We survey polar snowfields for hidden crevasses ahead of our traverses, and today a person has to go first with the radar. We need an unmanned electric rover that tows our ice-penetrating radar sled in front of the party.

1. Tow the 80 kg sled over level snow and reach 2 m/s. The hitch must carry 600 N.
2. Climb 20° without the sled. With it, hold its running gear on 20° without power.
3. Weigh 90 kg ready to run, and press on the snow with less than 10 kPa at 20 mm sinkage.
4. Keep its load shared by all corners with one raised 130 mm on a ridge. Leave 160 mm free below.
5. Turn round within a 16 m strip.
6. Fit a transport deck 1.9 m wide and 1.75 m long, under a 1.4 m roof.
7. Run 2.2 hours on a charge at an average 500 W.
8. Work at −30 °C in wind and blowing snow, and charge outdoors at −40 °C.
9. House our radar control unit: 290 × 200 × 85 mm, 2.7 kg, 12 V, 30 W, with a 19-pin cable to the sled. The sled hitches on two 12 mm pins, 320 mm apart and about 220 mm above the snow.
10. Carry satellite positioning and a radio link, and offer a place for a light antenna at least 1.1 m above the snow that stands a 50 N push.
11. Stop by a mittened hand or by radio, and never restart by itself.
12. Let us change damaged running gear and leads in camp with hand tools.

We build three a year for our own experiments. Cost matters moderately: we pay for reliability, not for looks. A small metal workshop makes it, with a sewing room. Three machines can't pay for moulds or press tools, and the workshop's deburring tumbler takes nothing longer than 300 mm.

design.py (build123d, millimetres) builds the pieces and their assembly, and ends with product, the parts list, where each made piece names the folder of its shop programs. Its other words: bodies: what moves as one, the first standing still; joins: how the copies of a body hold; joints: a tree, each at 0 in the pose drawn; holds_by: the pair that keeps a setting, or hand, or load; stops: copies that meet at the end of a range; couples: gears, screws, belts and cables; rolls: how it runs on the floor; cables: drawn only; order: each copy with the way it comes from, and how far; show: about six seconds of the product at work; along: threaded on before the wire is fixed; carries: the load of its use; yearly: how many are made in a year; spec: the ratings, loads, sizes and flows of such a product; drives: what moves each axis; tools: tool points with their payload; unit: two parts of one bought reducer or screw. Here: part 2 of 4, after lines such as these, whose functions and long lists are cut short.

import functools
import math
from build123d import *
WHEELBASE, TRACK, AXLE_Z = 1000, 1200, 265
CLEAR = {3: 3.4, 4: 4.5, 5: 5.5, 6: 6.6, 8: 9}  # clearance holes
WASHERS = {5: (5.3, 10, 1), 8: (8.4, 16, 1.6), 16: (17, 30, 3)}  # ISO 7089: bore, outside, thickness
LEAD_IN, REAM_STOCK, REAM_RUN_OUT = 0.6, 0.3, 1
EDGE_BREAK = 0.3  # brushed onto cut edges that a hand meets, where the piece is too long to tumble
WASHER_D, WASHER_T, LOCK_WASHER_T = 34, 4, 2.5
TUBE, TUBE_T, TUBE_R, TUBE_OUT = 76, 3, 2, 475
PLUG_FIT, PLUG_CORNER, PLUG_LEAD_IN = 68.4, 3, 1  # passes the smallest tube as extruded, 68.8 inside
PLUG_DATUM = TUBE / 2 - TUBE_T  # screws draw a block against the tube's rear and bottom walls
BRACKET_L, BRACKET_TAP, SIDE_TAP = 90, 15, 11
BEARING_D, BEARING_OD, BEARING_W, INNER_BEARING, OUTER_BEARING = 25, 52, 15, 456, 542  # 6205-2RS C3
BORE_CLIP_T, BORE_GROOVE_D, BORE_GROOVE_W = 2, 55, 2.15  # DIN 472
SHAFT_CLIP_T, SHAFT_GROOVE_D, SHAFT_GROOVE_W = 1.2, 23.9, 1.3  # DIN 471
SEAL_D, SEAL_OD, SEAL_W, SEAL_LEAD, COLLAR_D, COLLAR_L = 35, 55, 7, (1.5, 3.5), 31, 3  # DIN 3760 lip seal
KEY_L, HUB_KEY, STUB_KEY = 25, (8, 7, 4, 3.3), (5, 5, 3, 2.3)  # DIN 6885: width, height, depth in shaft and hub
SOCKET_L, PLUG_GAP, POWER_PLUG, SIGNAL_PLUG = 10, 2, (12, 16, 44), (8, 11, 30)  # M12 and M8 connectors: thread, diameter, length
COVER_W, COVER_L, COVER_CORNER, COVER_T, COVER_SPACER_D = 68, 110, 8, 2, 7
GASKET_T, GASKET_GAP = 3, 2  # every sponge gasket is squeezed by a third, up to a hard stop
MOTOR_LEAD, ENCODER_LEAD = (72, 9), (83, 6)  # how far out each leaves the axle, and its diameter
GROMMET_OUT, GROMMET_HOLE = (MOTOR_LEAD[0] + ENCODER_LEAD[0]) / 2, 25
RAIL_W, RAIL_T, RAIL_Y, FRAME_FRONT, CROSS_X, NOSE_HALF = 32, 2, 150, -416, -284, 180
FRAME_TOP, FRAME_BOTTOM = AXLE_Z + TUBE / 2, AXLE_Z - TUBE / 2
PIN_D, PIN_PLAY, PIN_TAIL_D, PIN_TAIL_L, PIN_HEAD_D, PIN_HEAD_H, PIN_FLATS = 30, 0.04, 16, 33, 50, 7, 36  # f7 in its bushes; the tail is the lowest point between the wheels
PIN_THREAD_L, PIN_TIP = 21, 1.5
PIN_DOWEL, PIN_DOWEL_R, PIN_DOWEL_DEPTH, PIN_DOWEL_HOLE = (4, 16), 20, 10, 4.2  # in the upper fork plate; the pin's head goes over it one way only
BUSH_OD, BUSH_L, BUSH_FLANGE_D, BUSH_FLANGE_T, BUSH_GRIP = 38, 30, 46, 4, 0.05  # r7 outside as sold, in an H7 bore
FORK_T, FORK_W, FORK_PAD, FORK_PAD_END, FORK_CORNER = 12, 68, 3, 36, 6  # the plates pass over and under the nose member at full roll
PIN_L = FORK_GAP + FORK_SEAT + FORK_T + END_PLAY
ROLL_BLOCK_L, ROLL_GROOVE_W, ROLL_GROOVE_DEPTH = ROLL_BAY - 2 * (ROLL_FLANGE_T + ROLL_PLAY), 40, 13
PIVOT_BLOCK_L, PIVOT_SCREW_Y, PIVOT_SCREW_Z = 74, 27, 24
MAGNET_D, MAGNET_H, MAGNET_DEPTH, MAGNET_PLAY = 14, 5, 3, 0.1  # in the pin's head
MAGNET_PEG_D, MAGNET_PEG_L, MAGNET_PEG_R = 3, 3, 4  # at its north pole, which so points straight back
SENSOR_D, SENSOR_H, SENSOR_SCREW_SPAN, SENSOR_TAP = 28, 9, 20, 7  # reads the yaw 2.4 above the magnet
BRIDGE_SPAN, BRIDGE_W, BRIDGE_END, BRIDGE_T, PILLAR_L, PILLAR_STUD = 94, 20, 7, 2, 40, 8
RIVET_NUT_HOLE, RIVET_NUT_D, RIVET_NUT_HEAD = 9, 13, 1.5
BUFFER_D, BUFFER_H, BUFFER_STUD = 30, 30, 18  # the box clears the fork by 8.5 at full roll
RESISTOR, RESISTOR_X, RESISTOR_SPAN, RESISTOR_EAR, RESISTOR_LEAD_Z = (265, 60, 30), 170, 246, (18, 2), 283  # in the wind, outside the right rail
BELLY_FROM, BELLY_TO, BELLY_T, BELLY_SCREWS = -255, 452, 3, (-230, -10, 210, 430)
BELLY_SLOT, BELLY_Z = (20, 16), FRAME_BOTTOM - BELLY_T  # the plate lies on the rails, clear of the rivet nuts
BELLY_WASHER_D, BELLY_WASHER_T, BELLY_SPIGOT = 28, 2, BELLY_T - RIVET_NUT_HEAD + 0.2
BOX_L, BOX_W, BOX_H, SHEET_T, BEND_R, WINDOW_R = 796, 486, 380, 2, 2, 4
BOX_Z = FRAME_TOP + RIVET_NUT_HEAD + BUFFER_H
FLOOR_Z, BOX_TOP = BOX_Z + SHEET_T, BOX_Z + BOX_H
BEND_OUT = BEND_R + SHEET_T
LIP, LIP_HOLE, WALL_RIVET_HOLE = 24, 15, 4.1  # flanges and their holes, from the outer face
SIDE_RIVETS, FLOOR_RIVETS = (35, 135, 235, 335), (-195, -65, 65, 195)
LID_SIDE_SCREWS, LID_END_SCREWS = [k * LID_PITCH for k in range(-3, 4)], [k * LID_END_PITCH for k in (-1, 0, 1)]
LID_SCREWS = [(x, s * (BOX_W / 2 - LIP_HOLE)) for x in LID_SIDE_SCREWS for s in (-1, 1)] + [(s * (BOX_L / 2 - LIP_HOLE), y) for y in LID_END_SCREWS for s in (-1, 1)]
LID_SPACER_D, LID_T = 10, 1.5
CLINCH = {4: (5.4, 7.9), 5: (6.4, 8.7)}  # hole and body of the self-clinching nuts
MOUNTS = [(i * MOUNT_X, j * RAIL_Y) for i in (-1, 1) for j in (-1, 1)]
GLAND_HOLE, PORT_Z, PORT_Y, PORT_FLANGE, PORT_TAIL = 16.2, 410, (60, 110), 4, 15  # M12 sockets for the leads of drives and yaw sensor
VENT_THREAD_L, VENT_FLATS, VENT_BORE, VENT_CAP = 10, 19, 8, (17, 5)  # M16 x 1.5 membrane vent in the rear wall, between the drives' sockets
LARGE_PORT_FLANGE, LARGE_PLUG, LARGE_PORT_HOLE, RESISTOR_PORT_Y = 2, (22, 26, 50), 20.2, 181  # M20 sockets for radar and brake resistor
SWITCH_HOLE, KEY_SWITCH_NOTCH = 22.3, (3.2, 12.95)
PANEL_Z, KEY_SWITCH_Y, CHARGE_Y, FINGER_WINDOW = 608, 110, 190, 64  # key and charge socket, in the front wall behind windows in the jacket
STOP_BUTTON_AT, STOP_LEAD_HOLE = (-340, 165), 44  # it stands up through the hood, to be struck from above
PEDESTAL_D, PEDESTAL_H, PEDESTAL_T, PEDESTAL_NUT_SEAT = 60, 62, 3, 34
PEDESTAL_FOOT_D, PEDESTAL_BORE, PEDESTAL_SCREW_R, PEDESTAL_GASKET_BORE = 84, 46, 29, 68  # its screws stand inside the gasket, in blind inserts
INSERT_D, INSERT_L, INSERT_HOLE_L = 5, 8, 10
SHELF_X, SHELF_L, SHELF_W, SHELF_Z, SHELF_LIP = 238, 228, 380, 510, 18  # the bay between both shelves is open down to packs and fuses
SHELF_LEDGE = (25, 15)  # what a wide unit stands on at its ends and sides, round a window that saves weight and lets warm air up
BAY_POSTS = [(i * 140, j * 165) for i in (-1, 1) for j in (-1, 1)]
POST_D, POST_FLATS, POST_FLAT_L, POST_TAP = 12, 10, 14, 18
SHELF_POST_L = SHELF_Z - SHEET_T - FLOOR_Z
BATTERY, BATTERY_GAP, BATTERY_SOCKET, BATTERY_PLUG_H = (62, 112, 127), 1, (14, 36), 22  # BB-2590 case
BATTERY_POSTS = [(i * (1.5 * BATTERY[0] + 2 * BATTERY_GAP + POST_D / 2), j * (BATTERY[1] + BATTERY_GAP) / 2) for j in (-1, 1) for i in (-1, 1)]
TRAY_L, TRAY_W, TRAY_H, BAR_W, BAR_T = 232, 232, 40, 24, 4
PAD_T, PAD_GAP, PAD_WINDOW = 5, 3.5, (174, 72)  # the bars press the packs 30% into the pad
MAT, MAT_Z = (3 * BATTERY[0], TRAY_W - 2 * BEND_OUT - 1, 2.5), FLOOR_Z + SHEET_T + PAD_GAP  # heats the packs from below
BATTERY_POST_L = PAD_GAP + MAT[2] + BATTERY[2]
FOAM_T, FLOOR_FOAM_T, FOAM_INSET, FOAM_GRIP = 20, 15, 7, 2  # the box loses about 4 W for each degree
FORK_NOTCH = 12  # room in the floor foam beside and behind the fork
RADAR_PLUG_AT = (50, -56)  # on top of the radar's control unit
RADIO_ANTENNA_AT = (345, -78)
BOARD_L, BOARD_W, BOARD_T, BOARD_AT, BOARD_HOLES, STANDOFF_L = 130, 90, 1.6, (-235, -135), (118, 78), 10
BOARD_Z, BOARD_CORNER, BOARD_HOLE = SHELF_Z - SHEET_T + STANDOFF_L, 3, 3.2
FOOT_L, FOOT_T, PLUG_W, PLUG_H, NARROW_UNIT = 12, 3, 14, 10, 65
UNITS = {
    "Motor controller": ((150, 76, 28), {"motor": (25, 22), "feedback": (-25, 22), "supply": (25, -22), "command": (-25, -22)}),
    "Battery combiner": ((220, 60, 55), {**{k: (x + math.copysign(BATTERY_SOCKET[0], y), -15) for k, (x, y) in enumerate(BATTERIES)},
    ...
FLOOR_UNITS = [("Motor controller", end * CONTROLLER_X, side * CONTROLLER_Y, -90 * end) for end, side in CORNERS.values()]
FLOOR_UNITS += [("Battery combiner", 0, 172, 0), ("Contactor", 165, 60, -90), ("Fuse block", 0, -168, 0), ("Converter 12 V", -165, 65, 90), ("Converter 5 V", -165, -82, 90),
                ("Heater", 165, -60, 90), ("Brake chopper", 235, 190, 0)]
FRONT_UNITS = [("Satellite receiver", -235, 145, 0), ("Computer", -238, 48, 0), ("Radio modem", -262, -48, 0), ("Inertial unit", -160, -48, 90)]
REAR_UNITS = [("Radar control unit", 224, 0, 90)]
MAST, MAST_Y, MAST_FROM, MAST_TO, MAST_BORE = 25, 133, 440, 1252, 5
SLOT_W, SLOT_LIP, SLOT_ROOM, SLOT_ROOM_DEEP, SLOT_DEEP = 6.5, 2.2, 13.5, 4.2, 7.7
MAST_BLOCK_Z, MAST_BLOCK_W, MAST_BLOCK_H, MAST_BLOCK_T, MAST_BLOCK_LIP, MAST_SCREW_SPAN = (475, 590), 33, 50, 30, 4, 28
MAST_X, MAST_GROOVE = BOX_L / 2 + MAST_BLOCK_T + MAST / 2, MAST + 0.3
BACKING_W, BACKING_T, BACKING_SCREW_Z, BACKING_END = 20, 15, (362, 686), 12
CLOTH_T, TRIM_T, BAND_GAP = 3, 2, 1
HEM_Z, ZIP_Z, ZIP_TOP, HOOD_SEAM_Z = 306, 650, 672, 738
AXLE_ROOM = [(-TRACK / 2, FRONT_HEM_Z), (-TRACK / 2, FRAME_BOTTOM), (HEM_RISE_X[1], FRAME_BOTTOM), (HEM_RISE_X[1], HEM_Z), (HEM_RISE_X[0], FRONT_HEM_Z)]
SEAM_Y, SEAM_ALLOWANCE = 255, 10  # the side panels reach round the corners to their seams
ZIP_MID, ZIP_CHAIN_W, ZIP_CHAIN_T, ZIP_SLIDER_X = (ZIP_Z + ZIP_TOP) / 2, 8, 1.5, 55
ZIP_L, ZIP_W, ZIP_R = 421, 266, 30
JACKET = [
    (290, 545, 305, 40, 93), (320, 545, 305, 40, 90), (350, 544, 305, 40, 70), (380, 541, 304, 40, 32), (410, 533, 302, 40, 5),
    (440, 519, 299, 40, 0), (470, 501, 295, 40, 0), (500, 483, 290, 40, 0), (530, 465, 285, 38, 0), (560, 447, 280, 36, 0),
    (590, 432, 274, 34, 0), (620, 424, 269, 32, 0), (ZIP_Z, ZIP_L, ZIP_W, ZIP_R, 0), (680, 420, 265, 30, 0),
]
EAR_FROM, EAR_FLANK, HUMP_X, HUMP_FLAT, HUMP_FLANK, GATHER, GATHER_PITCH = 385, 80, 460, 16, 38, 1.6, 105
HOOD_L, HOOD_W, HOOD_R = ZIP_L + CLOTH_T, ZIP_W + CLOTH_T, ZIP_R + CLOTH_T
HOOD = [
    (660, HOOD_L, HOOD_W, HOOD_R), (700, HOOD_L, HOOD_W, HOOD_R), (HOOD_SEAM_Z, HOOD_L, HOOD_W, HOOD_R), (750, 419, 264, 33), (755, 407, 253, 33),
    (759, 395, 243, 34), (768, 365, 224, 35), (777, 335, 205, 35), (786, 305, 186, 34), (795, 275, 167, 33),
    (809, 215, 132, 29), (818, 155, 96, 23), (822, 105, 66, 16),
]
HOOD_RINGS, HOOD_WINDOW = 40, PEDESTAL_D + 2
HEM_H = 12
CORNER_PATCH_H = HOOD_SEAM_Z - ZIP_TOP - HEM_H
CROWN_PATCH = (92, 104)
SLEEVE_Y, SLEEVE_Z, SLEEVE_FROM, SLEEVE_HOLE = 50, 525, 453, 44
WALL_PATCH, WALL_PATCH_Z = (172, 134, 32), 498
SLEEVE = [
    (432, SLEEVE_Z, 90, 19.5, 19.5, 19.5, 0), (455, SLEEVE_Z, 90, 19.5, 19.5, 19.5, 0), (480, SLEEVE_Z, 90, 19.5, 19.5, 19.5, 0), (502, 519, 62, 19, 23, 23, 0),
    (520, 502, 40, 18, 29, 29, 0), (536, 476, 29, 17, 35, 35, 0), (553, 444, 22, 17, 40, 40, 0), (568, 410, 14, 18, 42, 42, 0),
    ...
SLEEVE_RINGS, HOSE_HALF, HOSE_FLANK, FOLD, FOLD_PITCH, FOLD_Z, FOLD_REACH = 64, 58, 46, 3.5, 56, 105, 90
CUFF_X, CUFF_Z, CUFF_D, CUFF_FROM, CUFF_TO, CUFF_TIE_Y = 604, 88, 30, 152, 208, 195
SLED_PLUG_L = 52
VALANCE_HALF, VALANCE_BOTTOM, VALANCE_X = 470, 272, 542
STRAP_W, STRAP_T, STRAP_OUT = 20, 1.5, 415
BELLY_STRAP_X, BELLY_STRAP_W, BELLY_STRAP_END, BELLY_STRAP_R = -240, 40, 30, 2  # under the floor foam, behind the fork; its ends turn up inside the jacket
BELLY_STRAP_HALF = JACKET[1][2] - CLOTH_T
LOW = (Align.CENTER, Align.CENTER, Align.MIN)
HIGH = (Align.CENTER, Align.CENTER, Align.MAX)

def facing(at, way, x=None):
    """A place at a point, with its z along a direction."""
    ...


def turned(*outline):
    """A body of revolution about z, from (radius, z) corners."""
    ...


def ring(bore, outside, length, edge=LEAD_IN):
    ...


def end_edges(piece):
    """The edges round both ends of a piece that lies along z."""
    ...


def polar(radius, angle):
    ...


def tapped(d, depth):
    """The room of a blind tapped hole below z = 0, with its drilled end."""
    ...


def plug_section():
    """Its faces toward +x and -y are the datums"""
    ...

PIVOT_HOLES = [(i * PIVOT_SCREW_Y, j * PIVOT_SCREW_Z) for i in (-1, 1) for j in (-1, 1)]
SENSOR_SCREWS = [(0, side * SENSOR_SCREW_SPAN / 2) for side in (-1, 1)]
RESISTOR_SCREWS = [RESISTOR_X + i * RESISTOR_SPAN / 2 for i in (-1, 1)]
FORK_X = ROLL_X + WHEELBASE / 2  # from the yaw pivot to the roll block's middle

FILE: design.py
def make_pivot_block():
    """Holds both bushes inside the front axle tube"""
    low, high, r, c = -PLUG_DATUM, PLUG_FIT - PLUG_DATUM, BUSH_OD / 2, LEAD_IN
    with BuildPart() as block:
        extrude(Plane.XZ * plug_section(), amount=PIVOT_BLOCK_L / 2, both=True)
        chamfer(block.edges().group_by(Axis.Y)[0], PLUG_LEAD_IN)
        add(turned((0, low), (r + c, low), (r, low + c), (r, high - c), (r + c, high), (0, high)), mode=Mode.SUBTRACT)
        with Locations(*[facing((PLUG_DATUM, y, z), (1, 0, 0)) for y, z in PIVOT_HOLES]):
            add(tapped(6, SIDE_TAP), mode=Mode.SUBTRACT)
    return block.part


def make_pivot_pin():
    """Its shoulder, at z = 0, is drawn down on the lower fork plate; a dowel clocks its head, and its head the magnet"""
    r, tail, c, top = (PIN_D - PIN_PLAY) / 2, (PIN_TAIL_D - PIN_PLAY) / 2, LEAD_IN, PIN_L + PIN_HEAD_H
    with BuildPart() as pin:
        add(turned((0, -PIN_TAIL_L), (tail - PIN_TIP, -PIN_TAIL_L), (tail, PIN_TIP - PIN_TAIL_L), (tail, 0), (r - c, 0), (r, c), (r, PIN_L),
                   (PIN_HEAD_D / 2, PIN_L), (PIN_HEAD_D / 2, top - c), (PIN_HEAD_D / 2 - c, top), (0, top)))
        Box(PIN_HEAD_D, PIN_FLATS, 4 * PIN_L, mode=Mode.INTERSECT)
        with Locations((0, 0, top)):
            Cylinder((MAGNET_D + MAGNET_PLAY) / 2, MAGNET_DEPTH, align=HIGH, mode=Mode.SUBTRACT)
        with Locations((MAGNET_PEG_R, 0, top)):
            Cylinder((MAGNET_PEG_D + MAGNET_PLAY) / 2, MAGNET_DEPTH + MAGNET_PEG_L + 1, align=HIGH, mode=Mode.SUBTRACT)
        with Locations((PIN_DOWEL_R, 0, top)):
            Cylinder(PIN_DOWEL_HOLE / 2, PIN_HEAD_H, align=HIGH, mode=Mode.SUBTRACT)
    return pin.part


BELLY_HOLES = [(x, j * RAIL_Y) for x in BELLY_SCREWS for j in (-1, 1)]


def make_belly_plate():
    """Lets the frame slide over drifts"""
    with BuildPart() as plate:
        with BuildSketch():
            with Locations(((BELLY_FROM + BELLY_TO) / 2, 0)):
                RectangleRounded(BELLY_TO - BELLY_FROM, 2 * RAIL_Y + RAIL_W, 12)
            with Locations(*BELLY_HOLES):
                SlotOverall(*BELLY_SLOT, mode=Mode.SUBTRACT)  # the plastic shrinks 0.8% in the cold
        extrude(amount=BELLY_T)
    return plate.part


def make_belly_washer():
    """Its spigot takes the screw's force to the rivet nut, so that the plate is held but not squeezed"""
    with BuildPart() as washer:
        Cylinder(RIVET_NUT_D / 2, BELLY_SPIGOT, align=LOW)
        with Locations((0, 0, BELLY_SPIGOT)):
            Cylinder(BELLY_WASHER_D / 2, BELLY_WASHER_T, align=LOW)
        Hole(CLEAR[6] / 2)
    return washer.part


# ================================================================ Box
def unit_feet(name):
    (length, width, _), _ = UNITS[name]
    return [(i * (length - FOOT_L) / 2, y) for i in (-1, 1) for y in ((-width / 2 + 8, width / 2 - 8) if width > NARROW_UNIT else (0,))]


def unit_holes(units):
    return [tuple((Pos(x, y) * Rot(0, 0, turn) * Pos(*foot)).position)[:2] for name, x, y, turn in units for foot in unit_feet(name)]


def flange(edge, out, up, reach, height, length):
    """A bend and its leg on a sheet: edge is the middle of the flat's edge on its outer face, and the leg's outer face lies reach beyond it."""
    with BuildPart() as leg:
        with BuildSketch(Plane(edge, out, Vector(out).cross(Vector(up)))):
            with BuildLine():
                knee = reach - BEND_OUT
                Polyline((knee, SHEET_T), (-1, SHEET_T), (-1, 0), (knee, 0))
                RadiusArc((knee, 0), (reach, BEND_OUT), -BEND_OUT)
                Polyline((reach, BEND_OUT), (reach, height), (reach - SHEET_T, height), (reach - SHEET_T, BEND_OUT))
                RadiusArc((reach - SHEET_T, BEND_OUT), (knee, SHEET_T), BEND_R)
            make_face()
        extrude(amount=length / 2, both=True)
    return leg.part


def channel(length, width, height):
    """A sheet on z = 0 with both long edges bent up."""
    with BuildPart() as piece:
        Box(length, width - 2 * BEND_OUT, SHEET_T, align=LOW)
        for side in (-1, 1):
            add(flange((0, side * (width / 2 - BEND_OUT), 0), (0, side, 0), (0, 0, 1), BEND_OUT, height, length))
    return piece.part


RIVET_X = BOX_L / 2 - LIP_HOLE
TUB_FLOOR_HOLES = [(p, CLEAR[6]) for p in MOUNTS + BAY_POSTS + BATTERY_POSTS] + [(p, CLINCH[4][0]) for p in unit_holes(FLOOR_UNITS)]
TUB_FLOOR_HOLES += [((i * RIVET_X, y), WALL_RIVET_HOLE) for i in (-1, 1) for y in FLOOR_RIVETS]


def make_tub():
    """Floor and both sides of the box, with lips for the lid"""
    with BuildPart() as tub:
        add(channel(BOX_L, BOX_W, BOX_H - BEND_OUT))
        for side in (-1, 1):
            add(flange((0, side * BOX_W / 2, BOX_H - BEND_OUT), (0, 0, 1), (0, -side, 0), BEND_OUT, LIP, BOX_L))
        with BuildSketch():
            for at, d in TUB_FLOOR_HOLES:
                with Locations(at):
                    Circle(d / 2)
        extrude(amount=SHEET_T, mode=Mode.SUBTRACT)
        with Locations(*[facing((i * RIVET_X, 0, z), (0, 1, 0)) for i in (-1, 1) for z in SIDE_RIVETS]):
            Cylinder(WALL_RIVET_HOLE / 2, BOX_W, mode=Mode.SUBTRACT)
        with Locations(*[(x, j * (BOX_W / 2 - LIP_HOLE), BOX_H) for x in LID_SIDE_SCREWS for j in (-1, 1)]):
            Cylinder(CLINCH[5][0] / 2, SHEET_T, align=HIGH, mode=Mode.SUBTRACT)
    return tub.part


WALL_HALF, WALL_FOOT = BOX_W / 2 - SHEET_T - BEND_OUT, SHEET_T + BEND_OUT  # the wall's flat face, between its bends
LIP_SLIT = 1  # between a wall's top lip and each lip of the tub
WALL_SIDE_LIP, WALL_FLOOR_LIP, WALL_TOP_LIP = (WALL_FOOT + 4, BOX_H - LIP), 2 * WALL_HALF - 8, BOX_W - 2 * (LIP + LIP_SLIT)
PORTS = [(j * y, PORT_Z) for j in (-1, 1) for y in PORT_Y]
MAST_SCREWS = [(MAST_Y, z + j * MAST_SCREW_SPAN / 2) for z in MAST_BLOCK_Z for j in (-1, 1)]
BACKING_SCREWS = [(MAST_Y, z) for z in BACKING_SCREW_Z]
PORT_HOLES = [((y, z - BOX_Z), GLAND_HOLE) for y, z in PORTS + [(0, PORT_Z)]]  # the middle one takes the sensor's socket in front and the vent behind
KEY_HOLE = (KEY_SWITCH_Y, PANEL_Z - BOX_Z)
FRONT_WALL_HOLES = PORT_HOLES + [(KEY_HOLE, SWITCH_HOLE), ((CHARGE_Y, PANEL_Z - BOX_Z), LARGE_PORT_HOLE)]
LARGE_PORTS = [(SLEEVE_Y, SLEEVE_Z), (RESISTOR_PORT_Y, PORT_Z)]
REAR_WALL_HOLES = PORT_HOLES + [((-y, z - BOX_Z), d) for places, d in ((LARGE_PORTS, LARGE_PORT_HOLE), (MAST_SCREWS + BACKING_SCREWS, CLEAR[5])) for y, z in places]


def end_wall(holes, notched=()):
    """Drawn outer face down, y up the box; its four lips point into the box"""
    low, high = WALL_SIDE_LIP
    with BuildPart() as wall:
        with BuildSketch():
            with Locations((0, WALL_FOOT)):
                Rectangle(2 * WALL_HALF, BOX_H - BEND_OUT - WALL_FOOT, align=(Align.CENTER, Align.MIN))
            for at, d in holes:
                with Locations(at):
                    Circle(d / 2, mode=Mode.SUBTRACT)
            for at in notched:
                with Locations(at):
                    Rectangle(*KEY_SWITCH_NOTCH, align=(Align.CENTER, Align.MIN), mode=Mode.SUBTRACT)
        extrude(amount=SHEET_T)
        for side in (-1, 1):
            add(flange((side * WALL_HALF, (low + high) / 2, 0), (side, 0, 0), (0, 0, 1), BEND_OUT, LIP, high - low))
        add(flange((0, WALL_FOOT, 0), (0, -1, 0), (0, 0, 1), BEND_OUT, LIP, WALL_FLOOR_LIP))
        add(flange((0, BOX_H - BEND_OUT, 0), (0, 1, 0), (0, 0, 1), BEND_OUT, LIP, WALL_TOP_LIP))
        with Locations(*[facing((0, z, LIP_HOLE), (1, 0, 0)) for z in SIDE_RIVETS]):
            Cylinder(WALL_RIVET_HOLE / 2, BOX_W, mode=Mode.SUBTRACT)
        with Locations(*[facing((y, 0, LIP_HOLE), (0, 1, 0)) for y in FLOOR_RIVETS]):
            Cylinder(WALL_RIVET_HOLE / 2, LIP, mode=Mode.SUBTRACT)
        with Locations(*[facing((y, BOX_H, LIP_HOLE), (0, 1, 0)) for y in LID_END_SCREWS]):
            Cylinder(CLINCH[5][0] / 2, LIP, mode=Mode.SUBTRACT)
    return wall.part


def make_front_wall():
    return end_wall(FRONT_WALL_HOLES, [KEY_HOLE])


def make_rear_wall():
    return end_wall(REAR_WALL_HOLES)


def make_wall_seal():
    """A bead of sealant in the groove between an end wall and the tub; it fills the corner reliefs too, and the slits between the top lips, flush under the lid's gasket"""
    with BuildPart() as bead:
        with BuildSketch():
            with Locations((0, BOX_H / 2)):
                RectangleRounded(BOX_W - 2 * SHEET_T, BOX_H - 2 * SHEET_T, BEND_R)
            with Locations((0, BOX_H)):
                Rectangle(BOX_W - 2 * LIP, BEND_OUT, align=(Align.CENTER, Align.MAX))
        extrude(amount=SHEET_T)
        with BuildSketch():
            with Locations(*[(side * (WALL_TOP_LIP + LIP_SLIT) / 2, BOX_H) for side in (-1, 1)]):
                Rectangle(LIP_SLIT, BEND_OUT, align=(Align.CENTER, Align.MAX))
        extrude(amount=LIP)
        add(end_wall([]), mode=Mode.SUBTRACT)
    return bead.part


def flat(length, width, corner, thickness, holes=(), windows=()):
    """A plate on z = 0 with round holes (place, diameter) and windows (place, length, width)."""
    with BuildPart() as plate:
        with BuildSketch():
            RectangleRounded(length, width, corner)
            for at, d in holes:
                with Locations(at):
                    Circle(d / 2, mode=Mode.SUBTRACT)
            for at, a, b in windows:
                with Locations(at):
                    RectangleRounded(a, b, WINDOW_R, mode=Mode.SUBTRACT)
        extrude(amount=thickness)
    return plate.part


PEDESTAL_HOLES = [polar(PEDESTAL_SCREW_R, angle) for angle in (0, 120, 240)]
PEDESTAL_SCREWS = [(STOP_BUTTON_AT[0] + x, STOP_BUTTON_AT[1] + y) for x, y in PEDESTAL_HOLES]


def make_box_lid():
    """Ground plane of both antennas; its screw holes are wide, as the nuts sit in bent lips"""
    holes = [((0, 0), GLAND_HOLE), (RADIO_ANTENNA_AT, GLAND_HOLE), (STOP_BUTTON_AT, STOP_LEAD_HOLE)]
    return flat(BOX_L, BOX_W, 6, LID_T, holes + [(p, CLEAR[6]) for p in LID_SCREWS] + [(p, CLEAR[4]) for p in PEDESTAL_SCREWS])


def make_stop_pedestal():
    """Lifts the stop button's head clear of the hood, and covers its contacts; its foot fills the hole in the lid foam"""
    with BuildPart() as pedestal:
        Cylinder(PEDESTAL_GASKET_BORE / 2, GASKET_GAP, align=LOW)
        with Locations((0, 0, GASKET_GAP)):
            Cylinder(PEDESTAL_FOOT_D / 2, FOAM_T - GASKET_GAP, align=LOW)
        Cylinder(PEDESTAL_D / 2, PEDESTAL_H, align=LOW)
        fillet(pedestal.edges().sort_by(Axis.Z)[-1], PEDESTAL_T)
        Cylinder(PEDESTAL_BORE / 2, FOAM_T, align=LOW, mode=Mode.SUBTRACT)
        with Locations((0, 0, FOAM_T - PEDESTAL_T)):
            Cylinder(PEDESTAL_D / 2 - PEDESTAL_T, PEDESTAL_H - FOAM_T, align=LOW, mode=Mode.SUBTRACT)
        Cylinder(PEDESTAL_NUT_SEAT / 2, PEDESTAL_H - SHEET_T, align=LOW, mode=Mode.SUBTRACT)
        Hole(SWITCH_HOLE / 2)
        with Locations(*PEDESTAL_HOLES):
            Cylinder(INSERT_D / 2, INSERT_HOLE_L, align=LOW, mode=Mode.SUBTRACT)
    return pedestal.part


def make_pedestal_gasket():
    """Closed-cell EPDM sponge in the rebate of the pedestal's foot, drawn before it is squeezed"""
    return plain_ring(PEDESTAL_GASKET_BORE, PEDESTAL_FOOT_D, GASKET_T)


def make_lid_gasket():
    """Soft closed-cell EPDM sponge on the lips of the box, drawn before it is squeezed"""
    return flat(BOX_L - 2 * BEND_OUT, BOX_W - 2 * BEND_OUT, 4, GASKET_T, [(p, LID_SPACER_D) for p in LID_SCREWS], [((0, 0), BOX_L - 2 * LIP, BOX_W - 2 * LIP)])


def make_lid_spacer():
    """Captive in the gasket; a lid screw clamps through it"""
    return plain_ring(CLEAR[5], LID_SPACER_D, GASKET_GAP)


BOARD_SCREWS = [(i * BOARD_HOLES[0] / 2, j * BOARD_HOLES[1] / 2) for i in (-1, 1) for j in (-1, 1)]
STANDOFFS = [(BOARD_AT[0] + x, BOARD_AT[1] + y) for x, y in BOARD_SCREWS]
SHELF_POSTS = MOUNTS + BAY_POSTS


def shelf_holes(end, units, standoffs=()):
    posts = [(x, y) for x, y in SHELF_POSTS if x * end > 0]
    return [((x - end * SHELF_X, -y), d) for places, d in ((posts, CLEAR[6]), (unit_holes(units), CLINCH[4][0]), (standoffs, 4.2)) for x, y in places]


def shelf_windows(end, units):
    windows = []
    for name, x, y, turn in units:
        length, width, _ = UNITS[name][0]
        size = [length - 2 * SHELF_LEDGE[0], width - 2 * SHELF_LEDGE[1]]
        windows += [((x - end * SHELF_X, -y), *(size[::-1] if turn else size))] * (width > NARROW_UNIT)
    return windows


FRONT_SHELF_HOLES, REAR_SHELF_HOLES = shelf_holes(-1, FRONT_UNITS, STANDOFFS), shelf_holes(1, REAR_UNITS)
FRONT_SHELF_WINDOWS, REAR_SHELF_WINDOWS = shelf_windows(-1, FRONT_UNITS), shelf_windows(1, REAR_UNITS)
PAD_WINDOWS = [((0, y), *PAD_WINDOW) for _, y in BATTERY_POSTS[::2]]


def bent_tray(length, width, height, holes, windows):
    with BuildPart() as tray:
        add(channel(length, width, height))
        with BuildSketch():
            for at, d in holes:
                with Locations(at):
                    Circle(d / 2)
            for at, a, b in windows:
                with Locations(at):
                    RectangleRounded(a, b, WINDOW_R)
        extrude(amount=SHEET_T, mode=Mode.SUBTRACT)
    return tray.part


def make_front_shelf():
    """Drawn upside down"""
    return bent_tray(SHELF_L, SHELF_W, SHELF_LIP, FRONT_SHELF_HOLES, FRONT_SHELF_WINDOWS)


def make_rear_shelf():
    """Drawn upside down"""
    return bent_tray(SHELF_L, SHELF_W, SHELF_LIP, REAR_SHELF_HOLES, REAR_SHELF_WINDOWS)


def make_battery_tray():
    """Under the six packs"""
    return bent_tray(TRAY_L, TRAY_W, TRAY_H, [(p, CLEAR[6]) for p in BATTERY_POSTS], PAD_WINDOWS)


def make_battery_pad():
    """Keeps the packs and their heater off the cold floor and up against their bars; drawn before it is squeezed"""
    return flat(*MAT[:2], 4, PAD_T, windows=PAD_WINDOWS)


def make_battery_bar():
    """Holds down a row of three packs"""
    x = BATTERY_POSTS[1][0]
    return flat(2 * x + BAR_W, BAR_W, 6, BAR_T, [((i * x, 0), CLEAR[6]) for i in (-1, 1)])


def post(length):
    """Tapped M6 at both ends, with spanner flats at the top"""
    with BuildPart() as piece:
        Cylinder(POST_D / 2, length, align=LOW)
        with Locations(Rot(180, 0, 0), Pos(0, 0, length)):
            add(tapped(6, POST_TAP), mode=Mode.SUBTRACT)
        with Locations(*[(0, j * (POST_FLATS + POST_D) / 2, length) for j in (-1, 1)]):
            Box(POST_D, POST_D, POST_FLAT_L, align=HIGH, mode=Mode.SUBTRACT)
    return piece.part


def make_shelf_post():
    return post(SHELF_POST_L)


def make_battery_post():
    return post(BATTERY_POST_L)


def make_supervisor_board():
    """Commands the four controllers and holds the contactor in"""
    return flat(BOARD_L, BOARD_W, BOARD_CORNER, BOARD_T, [(p, BOARD_HOLE) for p in BOARD_SCREWS])


FOAM_Z = (BOX_TOP + BOX_Z) / 2
PORT_WINDOW = ((0, PORT_Z - FOAM_Z), 2 * PORT_Y[1] + 40, 40)


def side_foam():
    return flat(BOX_L - 2 * FOAM_INSET, BOX_H, 6, FOAM_T)


def make_left_foam():
    """Insulation"""
    return side_foam()


def make_right_foam():
    """Insulation"""
    return side_foam()


def make_floor_foam():
    """Insulation under the box and its side foams, open for the mounts and the fork"""
    notch = ((-WHEELBASE / 2, 0), 2 * (FORK_X + FORK_NOTCH) + ROLL_BLOCK_L, FORK_W + 2 * FORK_NOTCH)
    return flat(BOX_L + 2 * FOAM_T, BOX_W + 2 * FOAM_T, 24, FLOOR_FOAM_T, [(p, BUFFER_D + 4) for p in MOUNTS], [notch])


def make_front_foam():
    """Insulation"""
    return flat(BOX_W - 2 * FOAM_INSET, BOX_H, 6, FOAM_T, [((-y, PANEL_Z - FOAM_Z), FINGER_WINDOW) for y in (KEY_SWITCH_Y, CHARGE_Y)], [PORT_WINDOW])


def make_rear_foam():
    """Insulation"""
    return flat(BOX_W - 2 * FOAM_INSET, BOX_H, 6, FOAM_T, [((y, z - FOAM_Z), FINGER_WINDOW) for y, z in LARGE_PORTS] + [((y, z - FOAM_Z), 16) for y, z in BACKING_SCREWS],
                [PORT_WINDOW] + [((MAST_Y, z - FOAM_Z), MAST_BLOCK_W + 4, MAST_BLOCK_H + 4) for z in MAST_BLOCK_Z])


def make_lid_foam():
    """Insulation"""
    return flat(BOX_L + FOAM_T, BOX_W + FOAM_T, 24, FOAM_T, [(p, 16) for p in LID_SCREWS] + [((0, 0), 40), (RADIO_ANTENNA_AT, 40), (STOP_BUTTON_AT, PEDESTAL_FOOT_D - FOAM_GRIP)])


# ================================================================ Mast
def mast_section():
    half = MAST / 2
    slot = [(half, SLOT_W / 2), (half - SLOT_LIP, SLOT_W / 2), (half - SLOT_LIP, SLOT_ROOM / 2), (half - SLOT_ROOM_DEEP, SLOT_ROOM / 2), (half - SLOT_DEEP, SLOT_W / 2)]
    with BuildSketch() as section:
        RectangleRounded(MAST, MAST, 1.5)
        with PolarLocations(0, 4):
            Polygon(*slot, *[(x, -y) for x, y in reversed(slot)], align=None, mode=Mode.SUBTRACT)
        Circle(MAST_BORE / 2, mode=Mode.SUBTRACT)
    return section.sketch

def make_mast():
    with BuildPart() as mast:
        extrude(mast_section(), amount=MAST_TO - MAST_FROM)
        chamfer(end_edges(mast), EDGE_BREAK)
    return mast.part


def make_mast_block():
    """Stands the mast off the rear wall, through the foam"""
    with BuildPart() as block:
        Box(MAST_BLOCK_H, MAST_BLOCK_W, MAST_BLOCK_T + MAST_BLOCK_LIP, align=LOW)
        with Locations((0, 0, MAST_BLOCK_T)):
            Box(MAST_BLOCK_H, MAST_GROOVE, MAST_BLOCK_LIP, align=LOW, mode=Mode.SUBTRACT)
        with GridLocations(MAST_SCREW_SPAN, 0, 2, 1):
            Hole(CLEAR[5] / 2)
    return block.part


def make_mast_backing():
    """Inside the rear wall; it takes a push on the mast to the wall's stiff edges"""
    low, high = BACKING_SCREW_Z
    with BuildPart() as bar:
        with Locations((0, 0, low - BACKING_END)):
            Box(BACKING_T, BACKING_W, high - low + 2 * BACKING_END, align=LOW)
        for screws, d in ((MAST_SCREWS, CLEAR[5]), (BACKING_SCREWS, 5)):
            with Locations(*[facing((0, 0, z), (1, 0, 0)) for _, z in screws]):
                Cylinder(d / 2, BACKING_T, mode=Mode.SUBTRACT)
    return bar.part


# ================================================================ Jacket
def ease(t):
    t = min(max(t, 0), 1)
    return t * t * (3 - 2 * t)


def outline_points(length, width, corner):
    """Points round a rounded rectangle, as many on each wall and corner at any size."""
    quarter = [(length, (width - corner) * k / 13) for k in range(13)]
    quarter += [(length - corner + polar(corner, 22.5 * k)[0], width - corner + polar(corner, 22.5 * k)[1]) for k in range(4)]
    quarter += [((length - corner) * (1 - 0.7 * k / 20 - 0.3 * (k / 20) ** 2), width) for k in range(21)]
    half = quarter + [(-x, y) for x, y in quarter[-2::-1]]
    return half + [(x, -y) for x, y in half[-2:0:-1]]


def pad(rings, grow=0, shut=(False, False), panels=1):
    """A smooth solid through rings of points that run anticlockwise about its way. With grow, the face of cloth that far outside it (inside, if negative); shut: the cloth closes that end."""
    wires, last = [], len(rings) - 1
    for i, points in enumerate(rings):
        count = len(points)
        way = (points[count // 4] - points[3 * count // 4]).cross(points[count // 2] - points[0]).normalized()
        moved = []
        for j, point in enumerate(points):
            ahead = [(b - a).normalized() for a, b in ((rings[k][j], rings[k + 1][j]) for k in (i - 1, i) if 0 <= k < last)]
            along = (points[(j + 1) % count] - point).normalized() + (point - points[j - 1]).normalized()
            normal = along.cross(sum(ahead, Vector())).normalized()
            if i in (0, last):  # end rings stay flat
                across = (normal - way * normal.dot(way)).normalized()
                lean = abs(normal.dot(way)) / normal.dot(across)
                normal = across * (math.hypot(1, lean) - lean) + way * (1 if i else -1) if shut[i > 0] else across * math.hypot(1, lean)
            moved.append(point + normal * grow)
        loop, cuts = moved + moved[:1], [k * count // panels for k in range(panels + 1)]
        wires.append(Wire([Edge.make_spline(loop[a:b + 1], parameters=list(range(b - a + 1))) for a, b in zip(cuts, cuts[1:])]))
    return Solid.make_loft(wires)


def even(rows, count):
    """Rows at even steps, on curves that pass through the given ones and never overshoot them."""
    steps = [math.dist(a, b) for a, b in zip(rows, rows[1:])]
    rates = [[(v - u) / h for u, v in zip(a, b)] for a, b, h in zip(rows, rows[1:], steps)]
    slopes = [rates[0], *([2 * p * q / (p + q) if p * q > 0 else 0 for p, q in zip(a, b)] for a, b in zip(rates, rates[1:])), rates[-1]]
    laid = []
    for i in range(count):
        s, k = i * sum(steps) / (count - 1), 0
        while k < len(steps) - 1 and s > steps[k]:
            s, k = s - steps[k], k + 1
        t, h = s / steps[k], steps[k]
        laid.append([(1 + 2 * t) * (1 - t) ** 2 * a + t * (1 - t) ** 2 * h * p + t * t * (3 - 2 * t) * b + t * t * (t - 1) * h * q
                     for a, b, p, q in zip(rows[k], rows[k + 1], slopes[k], slopes[k + 1])])
    return laid


def jacket_rings():
    rings = []
    for z, length, width, corner, ear in JACKET:
        points = []
        for x, y in outline_points(length, width, corner):
            near_side = ease((abs(y) - width) / EAR_FLANK + 1)
            gathers = GATHER * math.cos(2 * math.pi * x / GATHER_PITCH) * ease(1 - abs(z - 560) / 90)
            over_mast = (x > ZIP_L - ZIP_R) * ease(1 - (abs(y - MAST_Y) - HUMP_FLAT) / HUMP_FLANK) * max(HUMP_X - length, 0)
            points.append(Vector(x + over_mast, y + math.copysign(near_side, y) * (ear * ease((abs(x) - EAR_FROM) / EAR_FLANK) + gathers), z))
        rings.append(points)
    return rings


@functools.cache
def jacket_pad(grow):
    return pad(jacket_rings(), grow, panels=12)


def jacket_panel(x, y, windows=()):
    """What lies of the skirt between two x and two y, with round windows (y, z, diameter).
    It is drawn up to its seams; their allowances are folded in"""
    with BuildPart() as panel:
        add(jacket_pad(0))
        with Locations((x[0], y[0], HEM_Z)):
            Box(x[1] - x[0], y[1] - y[0], ZIP_Z - HEM_Z, align=Align.MIN, mode=Mode.INTERSECT)
        with BuildSketch(Plane.XZ):
            Polygon(*AXLE_ROOM, align=None)
        extrude(amount=TRACK, both=True, mode=Mode.SUBTRACT)
        add(jacket_pad(-CLOTH_T), mode=Mode.SUBTRACT)
        for across, z, d in windows:
            with Locations(facing((0, across, z), (1, 0, 0))):
                Cylinder(d / 2, TRACK, mode=Mode.SUBTRACT)
    return panel.part


FRONT_WINDOWS = [(y, PANEL_Z, FINGER_WINDOW) for y in (KEY_SWITCH_Y, CHARGE_Y)]
REAR_WINDOWS = [(SLEEVE_Y, SLEEVE_Z, SLEEVE_HOLE)]


def make_jacket_side():
    """The left side of the skirt round the box, with an ear over each axle end."""
    return jacket_panel((-TRACK, TRACK), (-TRACK, -SEAM_Y))


def make_right_jacket_side():
    return jacket_panel((-TRACK, TRACK), (SEAM_Y, TRACK))


def make_jacket_front():
    return jacket_panel((-TRACK, 0), (-SEAM_Y, SEAM_Y), FRONT_WINDOWS)


def make_jacket_rear():
    return jacket_panel((0, TRACK), (-SEAM_Y, SEAM_Y), REAR_WINDOWS)


@functools.cache
def hood_pad(grow):
    return pad([[Vector(x, y, z) for x, y in outline_points(*plan)] for z, *plan in even(HOOD, HOOD_RINGS)], grow, (False, True), 8)


def make_hood():
    """The crown of the jacket's padded lid, eased onto its wall."""
    with BuildPart() as hood:
        add(hood_pad(0))
        add(hood_pad(-CLOTH_T), mode=Mode.SUBTRACT)
        with Locations((0, 0, HOOD_SEAM_Z)):
            Box(TRACK, TRACK, TRACK, align=LOW, mode=Mode.INTERSECT)
        with Locations(STOP_BUTTON_AT):
            Cylinder(HOOD_WINDOW / 2, TRACK, align=LOW, mode=Mode.SUBTRACT)
    return hood.part


def band(length, width, corner, thickness, height):
    """A strip round a rounded rectangle of these half sizes outside; its ends meet at -x."""
    with BuildPart() as strip:
        with BuildSketch():
            RectangleRounded(2 * length, 2 * width, corner)
            RectangleRounded(2 * (length - thickness), 2 * (width - thickness), corner - thickness, mode=Mode.SUBTRACT)
            with Locations((-length, 0)):
                Rectangle(4 * thickness, BAND_GAP, mode=Mode.SUBTRACT)
        extrude(amount=height)
    return strip.part


HOOD_WALL = (HOOD_L, HOOD_W, HOOD_R, CLOTH_T, HOOD_SEAM_Z - ZIP_TOP)
HOOD_HEM = (HOOD_L + TRIM_T, HOOD_W + TRIM_T, HOOD_R + TRIM_T, TRIM_T, HEM_H)
STRAP_FROM = WHEELBASE / 2 - TUBE / 2
STRAP = ((VALANCE_X + CLOTH_T - STRAP_FROM) / 2 + STRAP_T, TUBE / 2 + STRAP_T + 0.5, 2 * STRAP_T + 0.5, STRAP_T, STRAP_W)


def zip_half(height):
    """A tape with its row of teeth along z = 0, where both halves meet; its ends lie under the slider."""
    with BuildPart() as half:
        for proud, reach in ((0, height), (ZIP_CHAIN_T, math.copysign(ZIP_CHAIN_W / 2, height))):
            with BuildSketch():
                RectangleRounded(2 * (ZIP_L + proud), 2 * (ZIP_W + proud), ZIP_R + proud)
                RectangleRounded(2 * (ZIP_L - CLOTH_T), 2 * (ZIP_W - CLOTH_T), ZIP_R - CLOTH_T, mode=Mode.SUBTRACT)
                with Locations((ZIP_SLIDER_X, -ZIP_W)):
                    Rectangle(BAND_GAP, 4 * CLOTH_T, mode=Mode.SUBTRACT)
            extrude(amount=reach)
    return half.part


def make_zip_lower_tape():
    return zip_half(ZIP_Z - ZIP_MID)


def make_zip_upper_tape():
    """Its edge is sewn in behind the hood's hem."""
    return zip_half(ZIP_TOP + HEM_H - ZIP_MID)


def make_zip_slider():
    """Astride the teeth, with z = 0 on the tapes; its tab lies along the zip."""
    with BuildPart() as slider:
        with BuildSketch():
            Trapezoid(17, 20, 84, rotation=90)
        extrude(amount=4)
        Box(30, ZIP_CHAIN_W, ZIP_CHAIN_T, align=LOW, mode=Mode.SUBTRACT)
        with BuildSketch(Plane.XY.offset(4)):
            with Locations((12, 0)):
                SlotOverall(32, 10)
            with Locations((22, 0)):
                Circle(2.5, mode=Mode.SUBTRACT)
        extrude(amount=1.5)
    return slider.part


def make_hood_wall():
    return band(*HOOD_WALL)


def make_hood_hem():
    return band(*HOOD_HEM)


def make_rear_hem():
    """Binds the rear panel's edge, above the valance."""
    return flat(2 * SEAM_Y, HEM_H, 1, TRIM_T)


def make_axle_strap():
    return band(*STRAP)


def make_belly_strap():
    """Holds the jacket's front down in the wind: sewn into the left side, it closes on hook-and-loop tape inside the right"""
    with BuildPart() as strap:
        with BuildSketch(Plane.XZ):
            with Locations((0, BELLY_STRAP_END)):
                RectangleRounded(2 * BELLY_STRAP_HALF, 2 * BELLY_STRAP_END, BELLY_STRAP_R + STRAP_T)
                RectangleRounded(2 * (BELLY_STRAP_HALF - STRAP_T), 2 * (BELLY_STRAP_END - STRAP_T), BELLY_STRAP_R, mode=Mode.SUBTRACT)
            Rectangle(2 * BELLY_STRAP_HALF, BELLY_STRAP_END, align=(Align.CENTER, Align.MIN), mode=Mode.INTERSECT)
        extrude(amount=BELLY_STRAP_W / 2, both=True)
    return strap.part


def make_corner_patch():
    """A round-ended gusset, laid round each corner of the hood."""
    with BuildPart() as patch:
        with BuildSketch():
            Circle(HOOD_R + TRIM_T)
            Circle(HOOD_R, mode=Mode.SUBTRACT)
            Rectangle(2 * HOOD_R, 2 * HOOD_R, align=Align.MIN, mode=Mode.INTERSECT)
        extrude(amount=CORNER_PATCH_H / 2, both=True)
        for wall, away in (((1, 0, 0), (0, -1, 0)), ((0, 1, 0), (-1, 0, 0))):
            with BuildSketch(Plane(Vector(wall) * HOOD_R, away, wall)):
                Circle(CORNER_PATCH_H / 2)
                Rectangle(CORNER_PATCH_H, CORNER_PATCH_H, align=(Align.MAX, Align.CENTER), mode=Mode.SUBTRACT)
            extrude(amount=TRIM_T)
    return patch.part


def make_crown_patch():
    """Lies on the padding over the radio's stub antenna."""
    with BuildPart() as patch:
        with BuildSketch():
            SlotOverall(CROWN_PATCH[1], CROWN_PATCH[0], rotation=90)
        extrude(amount=TRIM_T)
    return patch.part


def slope_place(rows, x, y):
    """On the straight rear slope between two rows, with x running down it."""
    (z0, x0, *_), (z1, x1, *_) = rows
    down = Vector(x0 - x1, 0, z0 - z1).normalized()
    return facing((x, y, z0 + (x - x0) * (z1 - z0) / (x1 - x0)), (-down.Z, 0, down.X), down)


WALL_SLOPE = (JACKET[5], JACKET[9])
WALL_PATCH_AT = slope_place(WALL_SLOPE, WALL_SLOPE[0][1] + (WALL_PATCH_Z - WALL_SLOPE[0][0]) * (WALL_SLOPE[1][1] - WALL_SLOPE[0][1]) / (WALL_SLOPE[1][0] - WALL_SLOPE[0][0]), SLEEVE_Y)
CROWN_PATCH_AT = slope_place((HOOD[5], HOOD[9]), *RADIO_ANTENNA_AT)


def make_wall_patch():
    """Reinforces the wall where the sleeve leaves it."""
    steep = -WALL_PATCH_AT.x_axis.direction.Z
    with BuildPart() as patch:
        with BuildSketch():
            RectangleRounded(*WALL_PATCH)
            with Locations(((WALL_PATCH_Z - SLEEVE_Z) / steep, 0)):
                SlotOverall(SLEEVE_HOLE / steep + 2 * TRIM_T, SLEEVE_HOLE, mode=Mode.SUBTRACT)
        extrude(amount=TRIM_T)
    return patch.part


def make_valance():
    """Hangs from the rear hem over the axle; its round tabs go under the straps."""
    with BuildPart() as valance:
        with BuildSketch():
            with Locations((0, VALANCE_BOTTOM)):
                RectangleRounded(2 * VALANCE_HALF, FRAME_TOP - VALANCE_BOTTOM, 14, align=(Align.CENTER, Align.MIN))
                Rectangle(2 * (STRAP_OUT - 3 * STRAP_W), HEM_Z - VALANCE_BOTTOM, align=(Align.CENTER, Align.MIN))
        extrude(amount=CLOTH_T)
    return valance.part


@functools.cache
def sleeve_pad(grow):
    """The hose and its bunched end, as one soft body."""
    rings = []
    for x, z, tilt, thick, left, right, hose in even(SLEEVE, SLEEVE_RINGS):
        ahead, up = polar(1, tilt)
        points = []
        for u, v in (polar(1, 45 + 4.5 * k) for k in range(80)):
            y = -v * (left + (right - left) * ease((1 - v) / 2))
            folds = FOLD * math.sin(2 * math.pi * (z + 0.7 * y) / FOLD_PITCH) * ease(1 - abs(z - FOLD_Z) / FOLD_REACH)
            reach = u * (thick + folds) + hose * ease((HOSE_HALF - abs(y)) / HOSE_FLANK) * ease(u / 0.6)
            points.append(Vector(x + reach * ahead, SLEEVE_Y + y, z + reach * up))
        rings.append(points)
    return pad(rings, grow, (False, True), 4)


def sleeve_half(side):
    with BuildPart() as half:
        add(sleeve_pad(TRIM_T))
        add(sleeve_pad(0), mode=Mode.SUBTRACT)
        with Locations((SLEEVE_FROM, SLEEVE_Y, 0)):
            Box(TRACK, TRACK, TRACK, align=(Align.MIN, Align.MIN if side > 0 else Align.MAX, Align.MIN), mode=Mode.INTERSECT)
        with Locations(facing((CUFF_X, CUFF_FROM - 10, CUFF_Z), (0, 1, 0))):
            Cylinder(CUFF_D / 2, CUFF_TO, align=LOW, mode=Mode.SUBTRACT)
    return half.part


def make_cuff():
    """The sleeve's mouth."""
    with BuildPart() as cuff:
        with BuildSketch():
            Circle(CUFF_D / 2)
            Circle(CUFF_D / 2 - TRIM_T, mode=Mode.SUBTRACT)
        extrude(amount=CUFF_TO - CUFF_FROM)
    return cuff.part


def make_left_sleeve():
    """One panel of the radar cable's sleeve, drawn let down and bunched; while the sled is off, a strap holds it up at the mast."""
    return sleeve_half(-1)


def make_right_sleeve():
    return sleeve_half(1)


# ================================================================ Standard parts and bought units
def screw(d, length, head, key, key_depth):
    with BuildPart() as piece:
        add(turned((0, -length), (d / 2 - 0.1 * d, -length), (d / 2, 0.1 * d - length), *head, (0, head[-1][1])))
        with BuildSketch(Plane.XY.offset(head[-1][1])):
            RegularPolygon(key / 2, 6, major_radius=False)
        extrude(amount=-key_depth, mode=Mode.SUBTRACT)
    return piece.part


def make_cap_screw(d, length):
    head, key = {3: (5.5, 2.5), 4: (7, 3), 5: (8.5, 4), 6: (10, 5)}[d]
    return screw(d, length, [(d / 2, 0), (head / 2, 0), (head / 2, 0.9 * d), (0.45 * head, d)], key, d / 2)


def make_button_screw(d, length):
    head, key = {4: (7.6, 2.5), 5: (9.5, 3), 6: (10.5, 4), 8: (14, 5)}[d]
    return screw(d, length, [(d / 2, 0), (head / 2, 0), (head / 2, 0.08 * d), (0.42 * head, 0.3 * d), (0.25 * head, 0.55 * d)], key, 0.35 * d)


def make_disc_screw():
    return screw(5, 16, [(2.5, -3.1), (5.6, 0)], 3, 2)


def hexagon(flats, height, bore=0):
    with BuildPart() as piece:
        with BuildSketch():
            RegularPolygon(flats / 2, 6, major_radius=False)
            if bore:
                Circle(bore / 2, mode=Mode.SUBTRACT)
        extrude(amount=height)
    return piece.part


def make_dowel(d, length):
    r, c = d / 2, 0.1 * d
    return turned((0, 0), (r - c, 0), (r, c), (r, length - c), (r - c, length), (0, length))


def make_insert():
    return turned((2, 0), (2, -INSERT_L), (INSERT_D / 2, -INSERT_L), (INSERT_D / 2, 0))


def make_lock_nut(d, thin=False):
    flats, metal, height = {4: (7, 3.2, 5), 8: (13, 6.8, 9.2), 16: (24, 8, 12.4) if thin else (24, 14.8, 19.6)}[d]
    with BuildPart() as nut:
        add(hexagon(flats, metal))
        Cylinder(0.47 * flats, height, align=LOW)
        Hole(d / 2)
    return nut.part


def plain_ring(bore, outside, thickness):
    with BuildPart() as piece:
        Cylinder(outside / 2, thickness, align=LOW)
        Hole(bore / 2)
    return piece.part


def make_washer(d):
    return plain_ring(*WASHERS[d])


def make_lock_washer():
    return plain_ring(8.7, 13.5, LOCK_WASHER_T)


def make_blind_rivet(d, grip):
    """As set, with the stump of its mandrel."""
    return turned((0, 0.4 * d), (0, -grip - d), (0.54 * d, -grip - d), (0.72 * d, -grip - 0.4 * d), (0.66 * d, -grip),
                  (d / 2, -grip), (d / 2, 0), (1.04 * d, 0), (0.6 * d, 0.4 * d))


def make_clinch_nut(d):
    hole, body = CLINCH[d]
    return turned((d / 2, -0.9), (hole / 2, -0.9), (hole / 2, 0), (body / 2, 0), (body / 2, 2), (d / 2, 2))


def make_standoff():
    return turned((1.5, 0), (2.1, 0), (2.1, STANDOFF_L), (1.5, STANDOFF_L))


def make_rivet_nut():
    return turned((3, -14), (4.45, -14), (4.45, 0), (RIVET_NUT_D / 2, 0), (RIVET_NUT_D / 2, RIVET_NUT_HEAD), (3.6, RIVET_NUT_HEAD), (3.6, -7.5), (3, -7.5))


def make_slot_nut():
    with BuildPart() as nut:
        with BuildSketch(Plane.YZ):
            Polygon((-4.8, -3.4), (4.8, -3.4), (6, -1.8), (6, 0), (-6, 0), (-6, -1.8), align=None)
        extrude(amount=10, both=True)
        Hole(5 / 2)
    return nut.part


def make_bearing_inner():
    return ring(BEARING_D, 33.6, BEARING_W)


def make_bearing_outer():
    return ring(34.1, BEARING_OD, BEARING_W)


def make_shaft_seal():
    r, h, w = SEAL_D / 2, (SEAL_OD - SEAL_D) / 2, SEAL_W
    case = [(0.93, 0), (1, 0.1), (1, 0.9), (0.93, 1), (0.76, 1), (0.72, 0.95), (0.72, 0.28)]
    lip = [(0.3, 0.28), (0.25, 0.42), (0.36, 0.6), (0.36, 0.88), (0.23, 0.95), (0, 0.72), (0.2, 0.28), (0.22, 0)]
    return turned(*[(r + a * h, b * w) for a, b in case], *[(r + a * w, b * w) for a, b in lip])


def circlip(bore, outside, shift, gap, lug_r, thickness):
    with BuildPart() as clip:
        with BuildSketch():
            with Locations((0, max(shift, 0))):
                Circle(outside / 2)
            with Locations((0, min(shift, 0))):
                Circle(bore / 2, mode=Mode.SUBTRACT)
            with Locations(*[(i * (gap / 2 + 2), -lug_r) for i in (-1, 1)]):
                Circle(2.2)
                Circle(1, mode=Mode.SUBTRACT)
            Rectangle(gap, outside, align=(Align.CENTER, Align.MAX), mode=Mode.SUBTRACT)
        extrude(amount=thickness)
    return clip.part


def make_shaft_circlip():
    return circlip(SHAFT_GROOVE_D, 28.7, 0.6, 4.2, 13.8, SHAFT_CLIP_T)


def make_bore_circlip():
    return circlip(47.5, BORE_GROOVE_D, -0.9, 7.6, 23.4, BORE_CLIP_T)


def make_key(size):
    with BuildPart() as key:
        with BuildSketch():
            SlotOverall(KEY_L, size[0])
        extrude(amount=size[1])
    return key.part


def make_bush(bore, outside, length, flange_d, flange_t):
    r, R, end, c = bore / 2, (outside + BUSH_GRIP) / 2, flange_t - length, LEAD_IN
    return turned((r + c, end), (R - c, end), (R, end + c), (R, 0), (flange_d / 2, 0), (flange_d / 2, flange_t), (r + c, flange_t), (r, flange_t - c), (r, end + c))


def make_stud_plate(thread, stud, d):
    """The steel end of a rubber buffer."""
    return turned((0, -stud), (0.4 * thread, -stud), (thread / 2, 0.1 * thread - stud), (thread / 2, 0), (d / 2 - 0.3, 0), (d / 2 - 0.3, 2), (0, 2))


def make_rubber(d, top):
    return turned((0, 2), (d / 2, 2), (d / 2, top), (0, top))


def make_tow_eye():
    with BuildPart() as eye:
        Cylinder(4, 40, align=HIGH)
        Cylinder(10, 6, align=LOW)
        with Locations((0, 0, 19)):
            Torus(14, 4, rotation=(90, 0, 0))
    return eye.part


def make_grommet():
    """Slit to both bores, so that it wraps round leads that have their plugs on; the slit lies shut."""
    hole, rim = GROMMET_HOLE / 2, 15.5
    with BuildPart() as grommet:
        add(turned((0, 2), (0, -COVER_T - 3), (hole - 1, -COVER_T - 3), (hole + 0.8, -COVER_T), (hole, -COVER_T), (hole, 0), (rim, 0), (rim, 2)))
        for at, d in (MOTOR_LEAD, ENCODER_LEAD):
            with Locations((0, at - GROMMET_OUT)):
                Hole(d / 2)
    return grommet.part


def make_magnet():
    with BuildPart() as magnet:
        Cylinder(MAGNET_D / 2, MAGNET_H, align=LOW)
        with Locations((MAGNET_PEG_R, 0)):
            Cylinder(MAGNET_PEG_D / 2, MAGNET_PEG_L, align=HIGH)
    return magnet.part


def make_yaw_sensor():
    with BuildPart() as sensor:
        Cylinder(SENSOR_D / 2, SENSOR_H, align=HIGH)
        with Locations(*SENSOR_SCREWS):
            Hole(3 / 2, SENSOR_TAP)
    return sensor.part


def make_pillar():
    with BuildPart() as pillar:
        add(hexagon(7, PILLAR_L))
        Cylinder(4 / 2, PILLAR_STUD, align=HIGH)
        with Locations((0, 0, PILLAR_L)):
            Hole(4 / 2, 10)
    return pillar.part


def make_large_socket():
    """A sealed panel socket on an M20 thread, with a barrel for its plug's ring."""
    r, top = LARGE_PLUG[0] / 2, LARGE_PORT_FLANGE + SOCKET_L
    return turned((0, -PORT_TAIL), (10, -PORT_TAIL), (10, 0), (13.5, 0), (13.5, LARGE_PORT_FLANGE), (r, LARGE_PORT_FLANGE), (r, top), (0, top))


def make_brake_resistor():
    """In a ribbed aluminium case, with an ear at each end; the ribs aren't drawn"""
    (length, width, height), (ear, thickness) = RESISTOR, RESISTOR_EAR
    with BuildPart() as resistor:
        Box(length - 2 * ear, width, height, align=LOW)
        fillet(resistor.edges().filter_by(Axis.X).group_by(Axis.Z)[-1], 3)
        add(flat(length, width, 4, thickness, [((x - RESISTOR_X, 0), CLEAR[6]) for x in RESISTOR_SCREWS]))
    return resistor.part


def make_pack_heater():
    return flat(*MAT[:2], 4, MAT[2])


def make_wall_socket():
    """A sealed M12 panel socket on an M16 thread."""
    return turned((0, -PORT_TAIL), (8, -PORT_TAIL), (8, 0), (10, 0), (10, PORT_FLANGE), (6, PORT_FLANGE), (6, PORT_FLANGE - 9), (0, PORT_FLANGE - 9))


def make_wall_plug(d, length):
    """Moulded on its lead."""
    return turned((0, -8.5), (6, -8.5), (6, 0), (d / 2, 0), (d / 2, length - 12), (0.36 * d, length), (0, length))


def make_charge_socket():
    """A sealed panel socket on an M20 thread, with its cap screwed on."""
    return turned((0, -PORT_TAIL), (10, -PORT_TAIL), (10, 0), (13.5, 0), (13.5, PORT_FLANGE), (11, PORT_FLANGE), (11, 10), (13, 10), (13, 26), (11, 28), (0, 28))


def make_box_vent():
    """Lets the sealed box breathe under the jacket; the membrane between its bore and the holes in its cap passes air and no water"""
    d, height = VENT_CAP
    with BuildPart() as vent:
        add(hexagon(VENT_FLATS, PORT_FLANGE))
        Cylinder(16 / 2, VENT_THREAD_L, align=HIGH)
        Cylinder(d / 2, PORT_FLANGE + height, align=LOW)
        with Locations((0, 0, PORT_FLANGE)):
            Cylinder(VENT_BORE / 2, PORT_FLANGE + VENT_THREAD_L, align=HIGH, mode=Mode.SUBTRACT)
        with Locations((0, 0, PORT_FLANGE + height / 2)):
            Box(d, VENT_BORE, height - 2, mode=Mode.SUBTRACT)
    return vent.part


def make_charge_nut():
    return hexagon(24, 3, 20)


def make_gland_nut():
    return hexagon(19, 2.8, 16)


def make_antenna_nut():
    return hexagon(24, 9.5, 15.875)


def make_satellite_antenna():
    """On a 5/8-11 survey stud, which its cable runs through."""
    return turned((0, -16), (15.875 / 2, -16), (15.875 / 2, 0), (17, 0), (17, 34), (70, 46), (75, 52), (75, 62), (62, 78), (36, 88), (0, 91))


def make_radio_antenna():
    return turned((0, -10), (8, -10), (8, 0), (18, 0), (18, 10), (14, 40), (10, 43), (0, 43))


def make_battery():
    with BuildPart() as pack:
        Box(*BATTERY, align=LOW)
        fillet(pack.edges().filter_by(Axis.Z), 5)
        with Locations((*BATTERY_SOCKET, BATTERY[2])):
            Cylinder(11, BATTERY_PLUG_H, align=LOW)  # keyed six-pin socket, with its right-angle plug
    return pack.part


def make_unit(name):
    """A boxed unit on two feet, with its keyed plugs in their sockets."""
    (length, width, height), sockets = UNITS[name]
    with BuildPart() as unit:
        Box(length - 2 * FOOT_L, width, height, align=LOW)
        fillet(unit.edges().filter_by(Axis.X).group_by(Axis.Z)[-1], 4)
        with BuildSketch():
            RectangleRounded(length, width, 4)
            with Locations(*unit_feet(name)):
                Circle(CLEAR[4] / 2, mode=Mode.SUBTRACT)
        extrude(amount=FOOT_T)
        with Locations(*[(x, y, height) for x, y in sockets.values()]):
            Box(PLUG_W, PLUG_W, PLUG_H, align=LOW)
        if name == "Radar control unit":
            with Locations((*RADAR_PLUG_AT, height)):
                Cylinder(LARGE_PLUG[0] / 2, SOCKET_L, align=LOW)  # socket of the antenna's lead
    return unit.part


def make_sled_plug():
    """The radar cable's capped plug, which the cuff is tied round; its cable leaves at z = -length"""
    r = CUFF_D / 2 - TRIM_T
    return turned((0, 0), (0, -SLED_PLUG_L), (7, -SLED_PLUG_L), (10, 14 - SLED_PLUG_L), (10, -26), (r, -26), (r, -1), (r - 1, 0))


def make_stop_button_body():
    with BuildPart() as body:
        add(turned((0, -13), (11, -13), (11, 0), (14.75, 0), (14.75, 11), (9.15, 11), (9.15, 5), (0, 5)))
    return body.part


def make_stop_button_head():
    with BuildPart() as head:
        with Locations((0, 0, 20)):
            Cylinder(20, 19, align=LOW)
        fillet(head.edges().sort_by(Axis.Z)[-1], 9.5)
        with Locations((0, 0, 10.2)):
            Cylinder(9, 10, align=LOW)
    return head.part


def make_stop_button_nut():
    return turned((11, -SHEET_T - 6), (14.5, -SHEET_T - 6), (14.5, -SHEET_T), (11, -SHEET_T))


def make_stop_button_contacts():
    with BuildPart() as contacts:
        with Locations((0, 0, -13)):
            Box(29.5, 29.5, 6, align=HIGH)
        with Locations((0, 0, -19)):
            Box(20, 38, 28, align=HIGH)
    return contacts.part
